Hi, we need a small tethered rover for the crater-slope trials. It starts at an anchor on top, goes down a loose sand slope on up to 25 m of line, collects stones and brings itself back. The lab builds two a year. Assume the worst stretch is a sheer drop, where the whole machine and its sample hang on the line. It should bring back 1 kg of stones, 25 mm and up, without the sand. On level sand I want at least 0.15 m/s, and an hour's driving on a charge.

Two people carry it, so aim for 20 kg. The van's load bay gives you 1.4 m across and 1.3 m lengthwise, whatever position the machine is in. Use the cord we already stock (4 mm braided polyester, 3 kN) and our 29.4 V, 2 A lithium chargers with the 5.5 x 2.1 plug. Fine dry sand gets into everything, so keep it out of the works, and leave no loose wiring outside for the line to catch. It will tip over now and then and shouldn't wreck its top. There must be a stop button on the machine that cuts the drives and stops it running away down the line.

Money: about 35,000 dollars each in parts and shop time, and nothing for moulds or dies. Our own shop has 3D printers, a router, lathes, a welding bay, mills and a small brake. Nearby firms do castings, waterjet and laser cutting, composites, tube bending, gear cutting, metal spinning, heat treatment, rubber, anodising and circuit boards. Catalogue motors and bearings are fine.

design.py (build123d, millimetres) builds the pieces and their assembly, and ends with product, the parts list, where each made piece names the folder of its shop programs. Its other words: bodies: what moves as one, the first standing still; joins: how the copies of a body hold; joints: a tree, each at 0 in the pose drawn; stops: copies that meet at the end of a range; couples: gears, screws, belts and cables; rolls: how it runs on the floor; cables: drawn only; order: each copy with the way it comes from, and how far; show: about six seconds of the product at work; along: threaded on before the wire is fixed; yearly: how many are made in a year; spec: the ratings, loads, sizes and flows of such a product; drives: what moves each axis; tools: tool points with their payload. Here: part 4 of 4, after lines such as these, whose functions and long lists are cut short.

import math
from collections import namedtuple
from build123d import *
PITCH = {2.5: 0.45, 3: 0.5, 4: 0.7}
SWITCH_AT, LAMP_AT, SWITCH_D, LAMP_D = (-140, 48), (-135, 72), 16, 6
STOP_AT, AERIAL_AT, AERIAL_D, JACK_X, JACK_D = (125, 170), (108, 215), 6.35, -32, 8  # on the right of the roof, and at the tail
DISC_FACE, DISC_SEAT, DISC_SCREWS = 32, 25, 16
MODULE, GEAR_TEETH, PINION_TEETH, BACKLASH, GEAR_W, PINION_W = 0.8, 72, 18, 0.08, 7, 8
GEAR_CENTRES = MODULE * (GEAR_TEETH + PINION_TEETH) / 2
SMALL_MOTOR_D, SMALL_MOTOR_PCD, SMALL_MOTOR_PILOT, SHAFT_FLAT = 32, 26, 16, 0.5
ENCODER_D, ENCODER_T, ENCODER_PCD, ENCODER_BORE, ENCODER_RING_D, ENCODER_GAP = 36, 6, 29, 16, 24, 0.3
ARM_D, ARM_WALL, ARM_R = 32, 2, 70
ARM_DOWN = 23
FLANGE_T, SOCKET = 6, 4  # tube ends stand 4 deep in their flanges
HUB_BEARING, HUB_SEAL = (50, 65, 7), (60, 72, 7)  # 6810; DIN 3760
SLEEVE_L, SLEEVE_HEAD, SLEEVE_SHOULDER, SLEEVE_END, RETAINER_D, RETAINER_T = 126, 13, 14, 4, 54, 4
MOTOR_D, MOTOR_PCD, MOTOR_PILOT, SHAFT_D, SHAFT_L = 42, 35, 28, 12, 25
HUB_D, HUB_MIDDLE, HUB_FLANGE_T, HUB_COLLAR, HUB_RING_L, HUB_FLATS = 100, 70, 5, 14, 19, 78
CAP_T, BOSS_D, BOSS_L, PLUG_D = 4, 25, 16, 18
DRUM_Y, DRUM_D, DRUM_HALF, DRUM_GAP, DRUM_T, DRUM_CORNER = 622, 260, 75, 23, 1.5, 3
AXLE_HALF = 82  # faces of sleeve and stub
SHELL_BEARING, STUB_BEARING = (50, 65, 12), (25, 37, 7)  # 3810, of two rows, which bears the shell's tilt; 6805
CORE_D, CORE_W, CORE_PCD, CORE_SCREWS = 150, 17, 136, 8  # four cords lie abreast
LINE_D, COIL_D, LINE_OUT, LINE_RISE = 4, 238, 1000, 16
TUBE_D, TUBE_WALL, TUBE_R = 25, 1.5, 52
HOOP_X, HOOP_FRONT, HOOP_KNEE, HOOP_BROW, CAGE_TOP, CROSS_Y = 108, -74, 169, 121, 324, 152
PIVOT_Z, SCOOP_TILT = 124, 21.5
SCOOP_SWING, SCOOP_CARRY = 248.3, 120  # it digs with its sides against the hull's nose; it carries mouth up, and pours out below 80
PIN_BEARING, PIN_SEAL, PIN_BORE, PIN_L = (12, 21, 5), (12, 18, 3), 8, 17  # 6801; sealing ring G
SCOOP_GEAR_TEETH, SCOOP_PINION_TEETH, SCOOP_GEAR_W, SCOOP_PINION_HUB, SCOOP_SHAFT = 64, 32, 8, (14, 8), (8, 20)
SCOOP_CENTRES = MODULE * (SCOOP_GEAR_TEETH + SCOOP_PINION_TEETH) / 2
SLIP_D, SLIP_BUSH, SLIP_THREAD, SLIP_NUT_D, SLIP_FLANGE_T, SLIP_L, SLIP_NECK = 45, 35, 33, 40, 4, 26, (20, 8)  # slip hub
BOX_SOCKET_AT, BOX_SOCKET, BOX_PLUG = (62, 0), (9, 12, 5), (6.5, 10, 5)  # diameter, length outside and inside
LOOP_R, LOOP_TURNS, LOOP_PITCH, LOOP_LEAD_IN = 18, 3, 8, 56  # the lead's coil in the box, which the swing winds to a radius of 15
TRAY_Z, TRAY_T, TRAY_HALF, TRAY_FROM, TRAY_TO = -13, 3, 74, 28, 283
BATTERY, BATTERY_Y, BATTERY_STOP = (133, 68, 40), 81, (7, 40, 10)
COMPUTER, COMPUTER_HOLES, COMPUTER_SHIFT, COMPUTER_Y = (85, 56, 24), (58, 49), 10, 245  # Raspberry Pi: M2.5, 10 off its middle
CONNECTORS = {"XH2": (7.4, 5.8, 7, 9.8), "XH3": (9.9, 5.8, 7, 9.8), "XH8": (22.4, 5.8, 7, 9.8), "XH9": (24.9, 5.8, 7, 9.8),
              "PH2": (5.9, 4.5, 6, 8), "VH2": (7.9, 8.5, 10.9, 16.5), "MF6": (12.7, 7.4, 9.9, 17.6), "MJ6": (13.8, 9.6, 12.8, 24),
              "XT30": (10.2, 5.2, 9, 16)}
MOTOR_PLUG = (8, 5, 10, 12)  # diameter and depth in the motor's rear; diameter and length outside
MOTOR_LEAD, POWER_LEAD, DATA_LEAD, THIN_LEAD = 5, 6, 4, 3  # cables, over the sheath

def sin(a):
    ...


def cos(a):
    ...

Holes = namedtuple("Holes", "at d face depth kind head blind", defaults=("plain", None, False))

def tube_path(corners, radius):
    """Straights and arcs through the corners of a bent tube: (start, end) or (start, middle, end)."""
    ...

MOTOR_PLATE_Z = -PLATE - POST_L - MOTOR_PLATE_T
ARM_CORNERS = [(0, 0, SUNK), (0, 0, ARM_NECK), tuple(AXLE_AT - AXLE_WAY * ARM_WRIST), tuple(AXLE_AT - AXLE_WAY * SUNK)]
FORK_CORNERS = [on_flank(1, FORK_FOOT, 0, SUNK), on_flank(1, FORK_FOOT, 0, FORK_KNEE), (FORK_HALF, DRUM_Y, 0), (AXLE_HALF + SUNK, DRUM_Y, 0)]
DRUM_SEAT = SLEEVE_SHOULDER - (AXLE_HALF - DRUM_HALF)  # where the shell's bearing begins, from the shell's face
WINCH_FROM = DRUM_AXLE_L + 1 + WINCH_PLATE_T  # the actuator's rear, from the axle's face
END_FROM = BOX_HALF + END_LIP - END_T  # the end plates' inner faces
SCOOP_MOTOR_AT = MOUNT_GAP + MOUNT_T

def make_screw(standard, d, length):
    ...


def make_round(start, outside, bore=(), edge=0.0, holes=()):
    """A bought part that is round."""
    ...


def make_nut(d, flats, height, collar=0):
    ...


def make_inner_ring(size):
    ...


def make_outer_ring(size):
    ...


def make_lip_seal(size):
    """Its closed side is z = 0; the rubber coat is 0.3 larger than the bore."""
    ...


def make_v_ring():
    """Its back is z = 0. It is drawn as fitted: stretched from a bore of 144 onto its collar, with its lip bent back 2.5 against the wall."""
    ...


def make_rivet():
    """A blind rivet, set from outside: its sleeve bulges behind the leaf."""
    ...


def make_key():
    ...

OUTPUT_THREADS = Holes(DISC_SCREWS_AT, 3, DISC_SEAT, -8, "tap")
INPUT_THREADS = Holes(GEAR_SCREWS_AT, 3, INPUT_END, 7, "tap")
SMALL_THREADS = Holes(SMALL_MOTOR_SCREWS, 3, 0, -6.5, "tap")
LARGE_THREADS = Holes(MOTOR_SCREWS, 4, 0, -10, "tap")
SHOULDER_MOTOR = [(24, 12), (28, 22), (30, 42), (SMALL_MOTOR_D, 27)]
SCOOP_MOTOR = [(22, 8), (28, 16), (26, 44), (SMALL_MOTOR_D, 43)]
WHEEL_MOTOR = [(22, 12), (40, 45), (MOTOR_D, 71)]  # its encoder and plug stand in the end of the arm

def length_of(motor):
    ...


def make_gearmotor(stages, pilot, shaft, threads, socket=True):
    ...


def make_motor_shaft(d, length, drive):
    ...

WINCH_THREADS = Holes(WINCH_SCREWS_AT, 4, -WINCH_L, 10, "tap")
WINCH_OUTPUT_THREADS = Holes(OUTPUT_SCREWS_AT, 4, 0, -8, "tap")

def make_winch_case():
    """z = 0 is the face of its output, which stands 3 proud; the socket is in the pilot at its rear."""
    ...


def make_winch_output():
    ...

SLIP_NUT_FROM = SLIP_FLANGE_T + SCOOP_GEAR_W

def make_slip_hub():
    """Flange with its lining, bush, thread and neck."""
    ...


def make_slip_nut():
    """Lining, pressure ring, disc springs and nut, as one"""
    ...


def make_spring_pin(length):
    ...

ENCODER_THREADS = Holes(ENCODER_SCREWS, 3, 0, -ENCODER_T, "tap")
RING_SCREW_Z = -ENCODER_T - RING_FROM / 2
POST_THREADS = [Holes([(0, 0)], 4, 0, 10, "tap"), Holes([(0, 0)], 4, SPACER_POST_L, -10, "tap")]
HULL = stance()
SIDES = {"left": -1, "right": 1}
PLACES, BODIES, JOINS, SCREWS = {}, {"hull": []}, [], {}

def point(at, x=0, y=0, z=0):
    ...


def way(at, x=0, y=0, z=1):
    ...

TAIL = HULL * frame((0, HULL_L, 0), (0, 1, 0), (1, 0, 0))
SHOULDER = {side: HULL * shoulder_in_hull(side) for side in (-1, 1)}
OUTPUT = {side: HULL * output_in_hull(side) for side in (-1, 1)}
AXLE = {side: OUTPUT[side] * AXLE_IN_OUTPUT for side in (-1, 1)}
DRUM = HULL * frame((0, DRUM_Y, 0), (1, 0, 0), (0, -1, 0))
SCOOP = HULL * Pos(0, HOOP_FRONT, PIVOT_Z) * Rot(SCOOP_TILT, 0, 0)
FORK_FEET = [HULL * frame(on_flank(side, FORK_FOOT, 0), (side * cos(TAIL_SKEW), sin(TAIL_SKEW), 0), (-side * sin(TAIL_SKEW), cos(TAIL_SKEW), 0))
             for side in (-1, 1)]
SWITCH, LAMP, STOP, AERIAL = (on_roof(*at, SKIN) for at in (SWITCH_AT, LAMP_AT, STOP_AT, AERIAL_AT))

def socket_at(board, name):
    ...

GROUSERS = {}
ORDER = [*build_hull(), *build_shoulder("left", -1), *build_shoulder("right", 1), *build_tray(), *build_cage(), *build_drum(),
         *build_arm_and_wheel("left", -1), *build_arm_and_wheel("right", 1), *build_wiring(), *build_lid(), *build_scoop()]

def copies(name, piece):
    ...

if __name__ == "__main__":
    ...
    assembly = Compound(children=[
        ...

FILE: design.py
        *copies("Scoop motor", make_gearmotor(SCOOP_MOTOR, SMALL_MOTOR_PILOT, SCOOP_SHAFT[0], SMALL_THREADS, socket=False)),  # Scoop motor
        *copies("Slip hub", make_slip_hub()),  # Slip hub
        *copies("Slip nut", make_slip_nut()),  # Slip nut
        *copies("Box socket", make_round(-BOX_SOCKET[1], [(BOX_SOCKET[0], BOX_SOCKET[2])], edge=0.3, holes=[Holes([(0, 0)], BOX_PLUG[0] - 1.5, -BOX_SOCKET[1], BOX_PLUG[2])])),  # Box socket
        *copies("Box plug", make_round(-BOX_PLUG[1], [(BOX_PLUG[0], 0), (BOX_PLUG[0] - 1.5, BOX_PLUG[2])], edge=0.3)),  # Box plug
        *copies("Spring pin 3x20", make_spring_pin(20)),  # Spring pin 3x20
        *copies("Spring pin 3x14", make_spring_pin(14)),  # Spring pin 3x14
        *copies("Pivot grommet", make_round(-4, [(PIN_BORE + 0.6, 0), (10, 1)], [(MOTOR_LEAD, 1)], 0.3)),  # Pivot grommet
        *copies("Countersunk screw M3x10", make_screw("ISO10642", 3, 10)),  # Countersunk screw M3x10
        *copies("Countersunk screw M3x40", make_screw("ISO10642", 3, 40)),  # Countersunk screw M3x40
        *copies("Countersunk screw M4x14", make_screw("ISO10642", 4, 14)),  # Countersunk screw M4x14
        *copies("Set screw M4x6", make_screw("ISO4026", 4, 6)),  # Set screw M4x6
        *copies("Button screw M4x10", make_screw("ISO7380", 4, 10)),  # Button screw M4x10
        *copies("Winch output", make_winch_output()),  # Winch output
        *copies("Key", make_key()),  # Key
        *copies("Winch case", make_winch_case()),  # Winch case
        *copies("Countersunk screw M4x16", make_screw("ISO10642", 4, 16)),  # Countersunk screw M4x16
        *copies("Hub seal", make_lip_seal(HUB_SEAL)),  # Hub seal
        *copies("Hub bearing inner ring", make_inner_ring(HUB_BEARING)),  # Hub bearing inner ring
        *copies("Hub bearing outer ring", make_outer_ring(HUB_BEARING)),  # Hub bearing outer ring
        *copies("Shell bearing inner ring", make_inner_ring(SHELL_BEARING)),  # Shell bearing inner ring
        *copies("Shell bearing outer ring", make_outer_ring(SHELL_BEARING)),  # Shell bearing outer ring
        *copies("Button screw M3x35", make_screw("ISO7380", 3, 35)),  # Button screw M3x35
        *copies("Button screw M5x35", make_screw("ISO7380", 5, 35)),  # Button screw M5x35
        *copies("Lock nut", make_nut(5, 8, 4.7, 1.5)),  # Lock nut
        *copies("V-ring", make_v_ring()),  # V-ring
        *copies("Stub bearing inner ring", make_inner_ring(STUB_BEARING)),  # Stub bearing inner ring
        *copies("Stub bearing outer ring", make_outer_ring(STUB_BEARING)),  # Stub bearing outer ring
        *copies("Tether coil", make_round(0.1 - CORE_W / 2, [(COIL_D, CORE_W / 2 - 0.1)], [(CORE_D, CORE_W / 2 - 0.1)], 1)),  # Tether coil
        *copies("Button screw M3x12", make_screw("ISO7380", 3, 12)),  # Button screw M3x12
        *copies("Button screw M3x10", make_screw("ISO7380", 3, 10)),  # Button screw M3x10
        *copies("Wheel motor shaft", make_motor_shaft(SHAFT_D, SHAFT_L, "key")),  # Wheel motor shaft
        *copies("Wheel motor", make_gearmotor(WHEEL_MOTOR, MOTOR_PILOT, SHAFT_D, LARGE_THREADS)),  # Wheel motor
        *copies("Hub plug", make_round(-2.8, [(PLUG_D + 0.9, 0), (PLUG_D + 2, 1)], edge=0.3)),  # Hub plug
        *copies("Countersunk screw M3x16", make_screw("ISO10642", 3, 16)),  # Countersunk screw M3x16
        *copies("Rivet", make_rivet()),  # Rivet
    ])


# ======================================================================== product

def made(name, material, finish=None, **more):
    return {name: {"folder": name.lower().replace(" ", "_"), "material": material, "finish": finish or material, **more}}


def threads(*groups):
    return [{"male": False, "d": h.d, "pitch": PITCH[h.d], "from": [x, y, h.face], "to": [x, y, h.face + h.depth]} for h in groups for x, y in h.at]


def thread(male, d, pitch, z0, z1):
    return [{"male": male, "d": d, "pitch": pitch, "from": [0, 0, z0], "to": [0, 0, z1]}]


def bought(name, grams, material="steel", finish=None, **more):
    return {"bought": name, "grams": grams, "material": material, "finish": finish or material, **more}


ALLOY, SHEET_ALLOY, STAINLESS = "aluminium 6061-T6", "aluminium 5052-H32", "stainless steel 304"
REDUCER = "strain wave reducer, size 20, 100:1, hollow shaft, with crossed-roller bearing, 52 N m"
SHOULDER_DRIVE = "DC gear motor 24 V 40 W, 32 mm planetary 4:1, with spring brake and encoder"
WHEEL_DRIVE = "DC gear motor 24 V 40 W, 42 mm planetary 353:1, 15 N m, with encoder"
WINCH_DRIVE = ("servo actuator 24 V 100 W, 80 mm, strain wave gear size 17, 100:1, 31 N m (54 peak), with crossed-roller bearing, "
               "spring brake on its own two wires, multi-turn absolute encoder and CAN driver")
SCOOP_DRIVE = "DC gear motor 24 V 15 W, 32 mm planetary 353:1, 6 N m, 200 N radial, cross-drilled shaft, with spring brake, encoder and flying leads"
HUB_BALLS = "ball bearing 6810-2RS, 50 x 65 x 7"
SHELL_BALLS = "double-row angular contact ball bearing 3810-2RS, 50 x 65 x 12"
STUB_BALLS = "ball bearing 6805-2RS, 25 x 37 x 7"
PIVOT_BALLS = "ball bearing 6801-2RS, 12 x 21 x 5"

PIECES = {}
for name in ("Top shell", "Bottom shell", "Front wall", "Rear wall", "Lid", "Lid rib", "Lid cross rib", "Tray", "Battery strap", "Scoop cover", "Box channel"):
    PIECES |= made(name, SHEET_ALLOY, "aluminium")
for name in ("Shoulder plate", "Skid stud", "Shoulder housing", "Output disc", "Motor post", "Motor plate", "Cable tube", "Shoulder flange",
             "Wheel flange", "Fork flange", "Foot flange", "Cross tube", "Drive lug", "Cable lug", "Motor sleeve", "Bearing retainer", "Hub ring",
             "Hub tube", "Hub spacer", "Leaf bar", "Leaf clamp", "Grouser", "Drum hub", "Drum axle", "Drum stub", "Stub retainer", "Winch plate",
             "Spool hub", "Spool washer", "Scoop motor plate"):
    PIECES |= made(name, ALLOY, "aluminium")
for name in ("Arm tube", "Fork tube", "Cage arch", "Left hoop", "Right hoop"):  # bent soft, and heat-treated before they are welded
    PIECES |= made(name, ALLOY, "aluminium")
PIECES |= made("Cage eye", "aluminium 6061-T4", "aluminium")
for name in ("Hub cap", "Spool cap"):
    PIECES |= made(name, "aluminium 7075-T6", "aluminium")
for name in ("Scoop back", "Scoop side", "Scoop rod", "Scoop wire", "Scoop outer wire", "Pinion", "Pivot pin", "Drive pin"):
    PIECES |= made(name, STAINLESS, "stainless steel")
for name in ("Scoop gear", "Scoop pinion"):
    PIECES |= made(name, "steel C45", "blackened steel")
for name in ("Drive end plate", "Cable end plate", "Gear spacer", "Spool core"):
    PIECES |= made(name, "acetal (POM)", "black plastic")
for name in ("Drive board", "Tail board", "Power board"):
    PIECES |= made(name, "FR4", "green plastic")
for name in ("Lid gasket", "Cover gasket", "Battery pad"):
    PIECES |= made(name, "foam", "black rubber")
for name in ("Battery stop", "Leaf buffer"):
    PIECES |= made(name, "rubber EPDM", "black rubber")
PIECES |= made("Gear", "acetal (POM)", "white plastic")
PIECES |= made("Spring leaf", "aluminium 7075-T6", "#1b1c1f anodised aluminium")
PIECES |= made("Tread band", "fabric", "#e9e1d2 fabric")
PIECES |= made("Drum shell", SHEET_ALLOY, "#70757b anodised aluminium")
PIECES |= made("Drum wall", SHEET_ALLOY, "#55524d anodised aluminium")
PIECES |= made("Spool disc", ALLOY, "#1b1c1f anodised aluminium")
PIECES |= {name: {"bought": f"{standard} M{d}x{length}", "finish": "stainless steel"} for name, (standard, d, length) in SCREWS.items()}
PIECES |= {
    "Rivet": bought("blind rivet ISO 15977 3 x 8, aluminium", 0.15, "aluminium", set=True),
    "Dowel": {"bought": "ISO2338 3x10"},
    "Long dowel": {"bought": "ISO2338 3x30"},
    "Lock nut": {"bought": "ISO7040 M5"},
    "Clinch nut": {"bought": "CLINCH M3"},
    "Board standoff": {"bought": "STANDOFF M3x10"},
    "Computer standoff": {"bought": "STANDOFF M2.5x8"},
    "Shoulder O-ring": {"bought": "ORING 108x2"},
    "Hub O-ring": {"bought": "ORING 69x1.5"},
    "Stub bearing inner ring": bought(STUB_BALLS, 8),
    "Stub bearing outer ring": bought(STUB_BALLS, 14),
    "Pivot bearing inner ring": bought(PIVOT_BALLS, 2),
    "Pivot bearing outer ring": bought(PIVOT_BALLS, 4),
    "Hub bearing inner ring": bought(HUB_BALLS, 20),
    "Hub bearing outer ring": bought(HUB_BALLS, 32),
    "Shell bearing inner ring": bought(SHELL_BALLS, 36),
    "Shell bearing outer ring": bought(SHELL_BALLS, 54),
    "Hub seal": bought("shaft seal 60 x 72 x 7 NBR", 16, "rubber NBR", "black rubber"),
    "Shoulder seal": bought("shaft seal 90 x 110 x 8 NBR", 40, "rubber NBR", "black rubber"),
    "Pivot seal": bought("shaft seal G 12 x 18 x 3 NBR", 1, "rubber NBR", "black rubber"),
    "V-ring": bought("V-ring seal VL-160 NBR, for shafts of 155 to 165", 18, "rubber NBR", "black rubber"),
    "Key": bought("parallel key DIN 6885 B 4 x 4 x 14", 2),
    "Spring pin 3x20": bought("spring pin ISO 8752 3 x 20, stainless", 0.8, "stainless steel"),
    "Spring pin 3x14": bought("spring pin ISO 8752 3 x 14, stainless", 0.6, "stainless steel"),
    "Slip hub": bought("slip hub 45 mm, bore 12, 2.5 to 20 N m, set to 10 N m", 160, threads=thread(True, SLIP_THREAD, 1.5, SLIP_L, SLIP_NUT_FROM - 0.5)),
    "Slip nut": bought("slip hub's adjusting nut M33 x 1.5, with lining and disc springs", 50, threads=thread(False, SLIP_THREAD, 1.5, SLIP_NUT_FROM, SLIP_L)),
    "Box socket": bought("micro round socket, 9-way, keyed, 1 A, with flying leads", 3, "PA6", "black plastic"),
    "Box plug": bought("micro round cable plug 6.5 mm, 9-way, keyed, 1 A", 1, "PA6", "black plastic"),
    "Motor plug": bought("round push-pull cable plug, 8-way, keyed, 7 A", 3, "PA6", "black plastic"),
    "Hub plug": bought("blanking plug 18 mm", 1, "rubber EPDM", "light grey rubber"),
    "Grommet": bought("slit sealing grommet for a 13 mm hole and a 5 mm cable", 1.5, "rubber EPDM", "black rubber"),
    "Pivot grommet": bought("slit sealing grommet for an 8 mm hole and a 5 mm cable", 0.3, "rubber EPDM", "black rubber"),
    "Reducer case": bought(REDUCER, 400),
    "Reducer output": bought(REDUCER, 450, threads=threads(OUTPUT_THREADS)),
    "Reducer input": bought(REDUCER, 130, threads=threads(INPUT_THREADS)),
    "Shoulder motor": bought(SHOULDER_DRIVE, 370, finish="dark grey paint", threads=threads(SMALL_THREADS)),
    "Shoulder motor shaft": bought(SHOULDER_DRIVE, 9),
    "Wheel motor": bought(WHEEL_DRIVE, 690, finish="dark grey paint", threads=threads(LARGE_THREADS)),
    "Wheel motor shaft": bought(WHEEL_DRIVE, 38),
    "Winch case": bought(WINCH_DRIVE, 950, finish="black anodised aluminium", threads=threads(WINCH_THREADS)),
    "Winch output": bought(WINCH_DRIVE, 200, threads=threads(WINCH_OUTPUT_THREADS)),
    "Scoop motor": bought(SCOOP_DRIVE, 380, finish="dark grey paint", threads=threads(SMALL_THREADS)),
    "Scoop motor shaft": bought(SCOOP_DRIVE, 14),
    "Encoder head": bought("read head of an absolute magnetic ring encoder, 5 V, PWM output", 10, "PBT-GF30", "black plastic", threads=threads(ENCODER_THREADS)),
    "Encoder ring": bought("magnetic ring of an absolute encoder, bore 16, for a set screw", 9, threads=[
        {"male": False, "d": 3, "pitch": PITCH[3], "from": [ENCODER_RING_D / 2, 0, RING_SCREW_Z], "to": [ENCODER_BORE / 2, 0, RING_SCREW_Z]}]),
    "Tray post": bought("hexagon spacer M4 x 60, aluminium", 8, "aluminium", threads=threads(*POST_THREADS)),
    "Toggle latch": bought("toggle latch clip with a sprung claw, 2 mm of draw, 150 N, stainless", 11, "stainless steel"),
    "Front keeper": bought("latch keeper, short, stainless", 2, "stainless steel"),
    "Rear keeper": bought("latch keeper, long, stainless", 2.5, "stainless steel"),
    "Battery": bought("lithium-ion battery pack 7S2P 25.2 V 5.2 Ah 20 A with protection board and thermistor", 740, "PVC", "#1f4fa0 plastic"),
    "Computer": bought("Raspberry Pi single-board computer 5 V 5 W with Wi-Fi, CAN and inertial sensor hat", 75, "FR4", "green plastic"),
    "Main switch": bought("latching push switch 16 mm, 24 V 20 A, IP65", 18, "PA6", "black plastic", threads=thread(True, SWITCH_D, 1, 0, -12)),
    "Stop button": bought("emergency stop button 16 mm, 24 V 3 A, IP65", 22, "PA6", "#c0281e plastic", threads=thread(True, SWITCH_D, 1, 0, -12)),
    "Panel nut M16": bought("panel nut M16 x 1", 3, "brass", "chrome", threads=thread(False, SWITCH_D, 1, 0, 3)),
    "Pilot lamp": bought("panel LED lamp 6 mm, 5 V 10 mA", 3, "brass", "chrome", threads=thread(True, LAMP_D, 0.5, 0, -10)),
    "Panel nut M6": bought("panel nut M6 x 0.5", 0.5, "brass", "chrome", threads=thread(False, LAMP_D, 0.5, 0, 2)),
    "Aerial": bought("stub aerial 2.4 GHz on an SMA bulkhead socket", 9, "TPE", "black plastic", threads=thread(True, AERIAL_D, 0.7, 0, -9)),
    "Aerial nut": bought("SMA nut 1/4-36", 0.4, "brass", threads=thread(False, AERIAL_D, 0.7, 0, 2)),
    "Charging socket": {"bought": "JACK 5.5x2.1"},
    "Panel nut M8": bought("panel nut M8 x 1", 1, "brass", "chrome", threads=thread(False, JACK_D, 1, 0, 2.5)),
    "Tether coil": bought("braided polyester cord 4 mm x 25 m, 3 kN, wound", 270, "fabric", "#e8d9d4 fabric"),
}
for kind, name, grams, finish in (("XH2", "JST XH 2-way, 3 A", 0.3, "white"), ("XH3", "JST XH 3-way, 3 A", 0.4, "white"), ("XH8", "JST XH 8-way, 3 A", 1, "white"),
                                  ("XH9", "JST XH 9-way, 3 A", 1.1, "white"), ("PH2", "JST PH 2-way, 2 A", 0.2, "white"), ("VH2", "JST VH 2-way, 10 A", 0.7, "white"),
                                  ("MF6", "Micro-Fit 3.0 6-way, 8.5 A", 1.4, "black"), ("MJ6", "Mini-Fit Jr. 6-way, 8 A", 2.2, "white"),
                                  ("XT30", "XT30 2-way, 30 A", 1.2, "yellow")):
    PIECES[f"Socket {kind}"] = bought(f"board socket {name}", grams, "PA6", f"{finish} plastic")
    PIECES[f"Plug {kind}"] = bought(f"cable plug {name}", grams, "PA6", f"{finish} plastic")


def hinge(name, on, moves, at, axis=(0, 0, 1), **more):
    return {"name": name, "type": "hinge", "on": on, "moves": moves, "at": point(at), "axis": way(at, *axis), **more}


JOINTS, COUPLES, DRIVES = [], [], []

for k, (name, side) in enumerate(SIDES.items(), 1):
    back = (0, 0, -side)  # a positive turn lifts the arm from the front, and over to the rear
    JOINTS += [hinge(f"{name} shoulder", "hull", f"{name} arm", SHOULDER[side], back, range=[ARM_DOWN - 180, ARM_DOWN + 180]),
               hinge(f"{name} wave", "hull", f"{name} wave", SHOULDER[side], back),
               hinge(f"{name} pinion", "hull", f"{name} pinion", SHOULDER[side] * Pos(GEAR_CENTRES, 0, MOTOR_PLATE_Z), back),
               hinge(f"{name} wheel", f"{name} arm", f"{name} wheel", AXLE[side] * Pos(0, 0, HUB_MIDDLE), (0, 0, side)),
               hinge(f"{name} shell", "hull", f"{name} shell", DRUM * Pos(0, 0, side * (DRUM_HALF - DRUM_SEAT - SHELL_BEARING[2] / 2)))]
    COUPLES += [{"follows": f"{name} wave", "drive": f"{name} shoulder", "ratio": -100, "between": [f"Reducer input-{k}", f"Reducer output-{k}"], "unit": True},
                {"follows": f"{name} pinion", "drive": f"{name} wave", "ratio": -GEAR_TEETH / PINION_TEETH, "between": [f"Pinion-{k}", f"Gear-{k}"]}]
    DRIVES += [{"joint": f"{name} shoulder", "by": [f"Shoulder motor-{k}", f"Shoulder motor shaft-{k}"], "rated": 40, "peak": 60, "speed": 18, "brake": True},
               {"joint": f"{name} wheel", "by": [f"Wheel motor-{k}", f"Wheel motor shaft-{k}"], "rated": 10, "peak": 15, "speed": 78}]
JOINTS += [hinge("spool", "hull", "spool", DRUM), hinge("scoop", "hull", "scoop", SCOOP, (1, 0, 0), range=[0, SCOOP_SWING]),
           hinge("scoop pinion", "scoop", "scoop pinion", SCOOP * Pos(SCOOP_MOTOR_AT - END_FROM, SCOOP_CENTRES), (1, 0, 0))]
COUPLES += [{"follows": "scoop pinion", "drive": "scoop", "ratio": SCOOP_GEAR_TEETH / SCOOP_PINION_TEETH, "between": ["Scoop pinion-1", "Scoop gear-1"]}]
# The winch pulls 256 N on the full coil at its rating. The scoop's slip hub gives at 10 N m, which is 5.3 at its 6 N m gearhead;
# when it digs, the ground presses its sides onto the hull's nose, and the drive carries nothing.
DRIVES += [{"joint": "spool", "by": ["Winch case-1", "Winch output-1"], "rated": 30, "peak": 40, "speed": 84, "brake": True},
           {"joint": "scoop", "by": ["Scoop motor-1", "Scoop motor shaft-1"], "rated": 8, "peak": 10, "speed": 42, "brake": True}]


# ---- Cables, by their corners in the hull's frame

def in_hull(at, x=0, y=0, z=0):
    return tuple((HULL.inverse() * at * Pos(x, y, z)).position)


def riser(board, name, height):
    """Straight up from a plug."""
    kind, at = socket_at(board, name)
    x, y, z = in_hull(at, z=CONNECTORS[kind][3])
    return [(x, y, z), (x, y, height)]


def laid(corners, radius, body="hull"):
    """Points and directions along straights and arcs."""
    marks = []
    for run in tube_path(corners, radius):
        chord = (run[-1] - run[0]).normalized()
        marks += [(p, chord) for p in (run if len(run) == 2 else run[1:2])]
    return [[body, point(HULL, *p), way(HULL, *heading)] for p, heading in marks]


def cable(d, corners, *onward, finish="black rubber"):
    return {"d": d, "finish": finish, "through": sum(onward, laid(corners, 3.3 * d))}


def coiled():
    """The scoop's lead, from the mouth of the pivot pin: a turn that opens out, and the coil. It ends below the axis, heading for the box's back."""
    def at(turns):
        opening = sin(90 * min(turns, 1))
        radius, angle = LOOP_R * opening ** 2, 360 * turns - 90
        return Vector(END_FROM - 2 * ENCODER_T - LOOP_LEAD_IN * opening - LOOP_PITCH * turns, radius * cos(angle), radius * sin(angle))

    marks = [k / 8 for k in range(8 * (LOOP_TURNS + 1) + 1)]
    return [["scoop" if k else "hull", point(SCOOP, *at(k)), way(SCOOP, *(at(k + 0.001) - at(k)).normalized())] for k in marks], at(marks[-1])


def in_box(d, *corners):
    return laid([in_hull(SCOOP, *c) for c in corners], 3.3 * d, "scoop")


CABLES = []
for name, side in SIDES.items():
    at, root = SHOULDER[side], OUTPUT[side] * Pos(0, 0, DISC_FACE)
    tacho = at * Pos(GEAR_CENTRES, 0, MOTOR_PLATE_Z - length_of(SHOULDER_MOTOR) + SHOULDER_MOTOR[0][1] / 2)
    drop, edge = in_hull(at, z=-95), (side * (TRAY_HALF + 16), riser(name, "shoulder", 0)[0][1] - 7 - 7 * side)
    arm = [in_hull(root, z=FLANGE_T), *[in_hull(root, *c) for c in ARM_CORNERS[1:3]], in_hull(AXLE[side], z=SLEEVE_L - SLEEVE_END - length_of(WHEEL_MOTOR) - MOTOR_PLUG[3])]
    CABLES += [cable(MOTOR_LEAD, [*riser(name, "shoulder", 28), (*edge, 28), (*edge, -GEAR_CENTRES), in_hull(tacho, y=side * 62), in_hull(tacho, y=side * SHOULDER_MOTOR[0][0] / 2)]),
               cable(MOTOR_LEAD, [*riser(name, "wheel", 46), (*drop[:2], 46), drop, in_hull(at, z=-75)], laid(arm, ARM_R - 10, f"{name} arm")),
               cable(THIN_LEAD, [*riser(name, "angle", 38), *[in_hull(at, -r, 0, MOTOR_PLATE_Z - ENCODER_T / 2) for r in (38, ENCODER_D / 2)]])]
FORK_WAY = [(-x, y, z) for x, y, z in FORK_CORNERS[:3]] + [(WINCH_FROM - 2 - MOTOR_PLUG[3] - AXLE_HALF, DRUM_Y, 0)]
HOOP_SWING = HOOP_X + 7.5  # the scoop's cable swings out in the tube before it turns into the pivot
LINE_FROM = Vector(0, DRUM_Y + COIL_D / 2 * sin(LINE_RISE), -COIL_D / 2 * cos(LINE_RISE))
COIL, COIL_END = coiled()
SOCKET_Y, SOCKET_R, TACHO_X = BOX_SOCKET_AT[0], BOX_SOCKET[0] / 2, SCOOP_MOTOR_AT + length_of(SCOOP_MOTOR) - END_FROM - SCOOP_MOTOR[0][1] / 2
COMPUTER_REAR = (COMPUTER_Y + COMPUTER[1] / 2 - 1, TRAY_Z - 15)
CABLES += [
    *[cable(MOTOR_LEAD, riser("power", name, 35) + riser(name, "bus", 35)[::-1]) for name in ("left", "right", "tail")],
    cable(MOTOR_LEAD, [*riser("tail", "spool", 46), (-10, 294, 40), in_hull(FORK_FEET[0], z=-40), in_hull(FORK_FEET[0], z=-15)], laid(FORK_WAY, TUBE_R)),
    cable(MOTOR_LEAD, [*riser("tail", "scoop", 48), (100, 150, 48), (100, 70, 48), (HOOP_X, 30, 0), (HOOP_X, 10, 0)],
          laid([(HOOP_X, 0, 0), (HOOP_X, HOOP_FRONT, 0), (HOOP_X, HOOP_FRONT, TUBE_R + 5)], TUBE_R),
          laid([(HOOP_SWING, HOOP_FRONT, PIVOT_Z - 25), (HOOP_SWING, HOOP_FRONT, PIVOT_Z), (HOOP_X - TUBE_D / 2, HOOP_FRONT, PIVOT_Z)], 3.3 * MOTOR_LEAD),
          COIL, in_box(MOTOR_LEAD, COIL_END + Vector(0, 10, -1), (COIL_END.X, SOCKET_Y, -23), (COIL_END.X + 45, SOCKET_Y, 0), (END_FROM - BOX_SOCKET[1] - BOX_PLUG[1], SOCKET_Y, 0))),
    {"d": THIN_LEAD, "finish": "black rubber", "through": in_box(THIN_LEAD, (END_FROM - 8, SOCKET_Y, SOCKET_R), (END_FROM - 8, SOCKET_Y, 23),
                                                                 (TACHO_X, SCOOP_CENTRES, 23), (TACHO_X, SCOOP_CENTRES, SCOOP_MOTOR[0][0] / 2))},
    {"d": THIN_LEAD, "finish": "black rubber", "through": in_box(THIN_LEAD, *[(END_FROM - ENCODER_T / 2, y, 0) for y in (SOCKET_Y - SOCKET_R, ENCODER_D / 2)])},
    cable(POWER_LEAD, [(-45, BATTERY_Y + 23, TRAY_Z + TRAY_T + BATTERY[2]), (-45, BATTERY_Y + 23, 56), *riser("power", "battery", 56)[::-1]], finish="red rubber"),
    cable(POWER_LEAD, [*riser("power", "switch", 50), (-98, 120, 54), (-98, 62, 17), in_hull(SWITCH, z=-44), in_hull(SWITCH, z=-22)], finish="red rubber"),
    cable(THIN_LEAD, [*riser("power", "lamp", 30), (-85, 262, 30), (-112, 150, 56), (-112, 80, 45), in_hull(LAMP, z=-24), in_hull(LAMP, z=-10)]),
    cable(THIN_LEAD, [*riser("power", "stop", 34), (20, 292, 34), (70, 285, 34), (92, 200, 34), (*STOP_AT, 34), in_hull(STOP, z=-24)]),
    cable(THIN_LEAD, [*riser("power", "charge", 30), (-50, 315, 30), in_hull(TAIL, JACK_X, 0, -30), in_hull(TAIL, JACK_X, 0, -13)]),
    cable(DATA_LEAD, [*riser("power", "computer", 26), (8, 300, 26), (8, 300, COMPUTER_REAR[1]), (8, *COMPUTER_REAR)]),
    cable(THIN_LEAD, [(20, *COMPUTER_REAR), (20, 295, COMPUTER_REAR[1]), (80, 280, COMPUTER_REAR[1]), in_hull(AERIAL, z=-100), in_hull(AERIAL, z=-9)]),
    cable(LINE_D, [tuple(LINE_FROM), tuple(LINE_FROM + Vector(0, cos(LINE_RISE), sin(LINE_RISE)) * LINE_OUT)], finish="#e8d9d4 fabric"),
]

DESCENT, DIG, KNEEL = 300, 150, 31

product = {
    "name": "Tri-Star IV tethered sand-climbing rover",
    "yearly": 2,
    "pieces": PIECES,
    "bodies": BODIES,
    "joins": JOINS,
    "joints": JOINTS,
    "stops": [{"joint": "scoop", "at": SCOOP_SWING, "between": ["Scoop side-1", "Lid-1"]}],
    "couples": COUPLES,
    "drives": DRIVES,
    "rolls": {"along": [0, -1, 0], "wheels": [*[[f"{name} wheel", *GROUSERS[name]] for name in SIDES],
                                              ["left shell", "Drum shell-1"], ["right shell", "Drum shell-2"]]},
    "tools": [{"on": "Scoop back-1", "at": point(SCOOP, 0, 190, 0), "payload_kg": 1}],
    # Rails. Battery, 25.2 V (21 to 29.4), 20 A fuse, main switch: power board, by 2 x 2.5 mm2 on XT30.
    # Drives, 24 V, 13 A at most: through the 30 A contactor, then a fuse for each bus cable (5 A left and right, 6.3 A tail; 1 mm2 on Micro-Fit).
    # Run, 24 V, 1.5 A fuse: from ahead of the contactor, through the watchdog's switch and the stop button, to the contactor's coil and, by
    # its own wire in each bus cable, to all four brakes (0.2 A each). So the button, or 0.2 s without a pulse from the computer,
    # cuts the drives and lets the springs apply the brakes, whatever an overrunning motor feeds back and whatever the controllers do.
    # 5 V, 2 A from the power board: computer, watchdog and pilot lamp. 5 V, 1 A and 3.3 V on each other board: encoders, controller.
    # Charger, 29.4 V 2 A: the socket at the tail, by its own 3 A fuse and a diode, so that the socket is never live.
    # Left and right drive board: a DRV8874 bridge each for the shoulder motor (limit 1.9 A) and, through shoulder and arm, the wheel motor
    # (1.5 A); a low-side switch for the shoulder's brake; the 3-way socket goes to the shoulder's absolute encoder.
    # Tail board: a DRV8874 (0.7 A) and brake switch for the scoop motor, and the input of the scoop's absolute encoder, all through the right hoop
    # and the hollow pivot; and drives, run, CAN and a low-side brake switch through the left fork to the winch, which has its own driver (4.5 A at 40 N m).
    # Every brake switch is off until its controller turns it on. The winch's is turned on only while its driver reports holding torque; a driver's
    # fault or a blown tail fuse closes the brake, and the winch parks on it while arms and scoop work.
    # Shoulders, scoop and winch have absolute encoders, and know their place after a stop. Each bridge counts its motor's encoder too.
    # The computer has the inertial sensor and the radio, and reads the stop button; a coaxial lead runs to the aerial.
    "cables": CABLES,
    "order": ORDER,
    "show": [{"move": {"roll": DESCENT, "spool": round(math.degrees(2 * DESCENT / COIL_D))}, "seconds": 1.3},
             {"move": {"scoop": SCOOP_SWING}, "seconds": 1.2},
             {"move": {"left shoulder": KNEEL, "right shoulder": KNEEL}, "seconds": 0.7},
             {"move": {"roll": DESCENT + DIG, "spool": round(math.degrees(2 * (DESCENT + DIG) / COIL_D))}, "seconds": 0.7},
             {"move": {"left shoulder": 0, "right shoulder": 0, "scoop": SCOOP_CARRY}, "seconds": 1.1},
             {"move": {"roll": 0, "spool": 0}, "seconds": 1.6}],
    "spec": {"grams": 20000,
             "volts": 24,
             "loads": [{"on": "Spool core-1", "newtons": 235, "way": way(HULL, 0, 1, 0)},  # the rover hangs on its tether, with its sample
                       {"on": "Scoop rod-3", "newtons": 20, "way": [0, 0, -1]},
                       {"joint": "spool", "newton_metres": 40}, {"joint": "scoop", "newton_metres": 10},
                       *[{"joint": f"{name} {joint}", "newton_metres": peak} for name in SIDES for joint, peak in (("shoulder", 60), ("wheel", 15))]]},
}
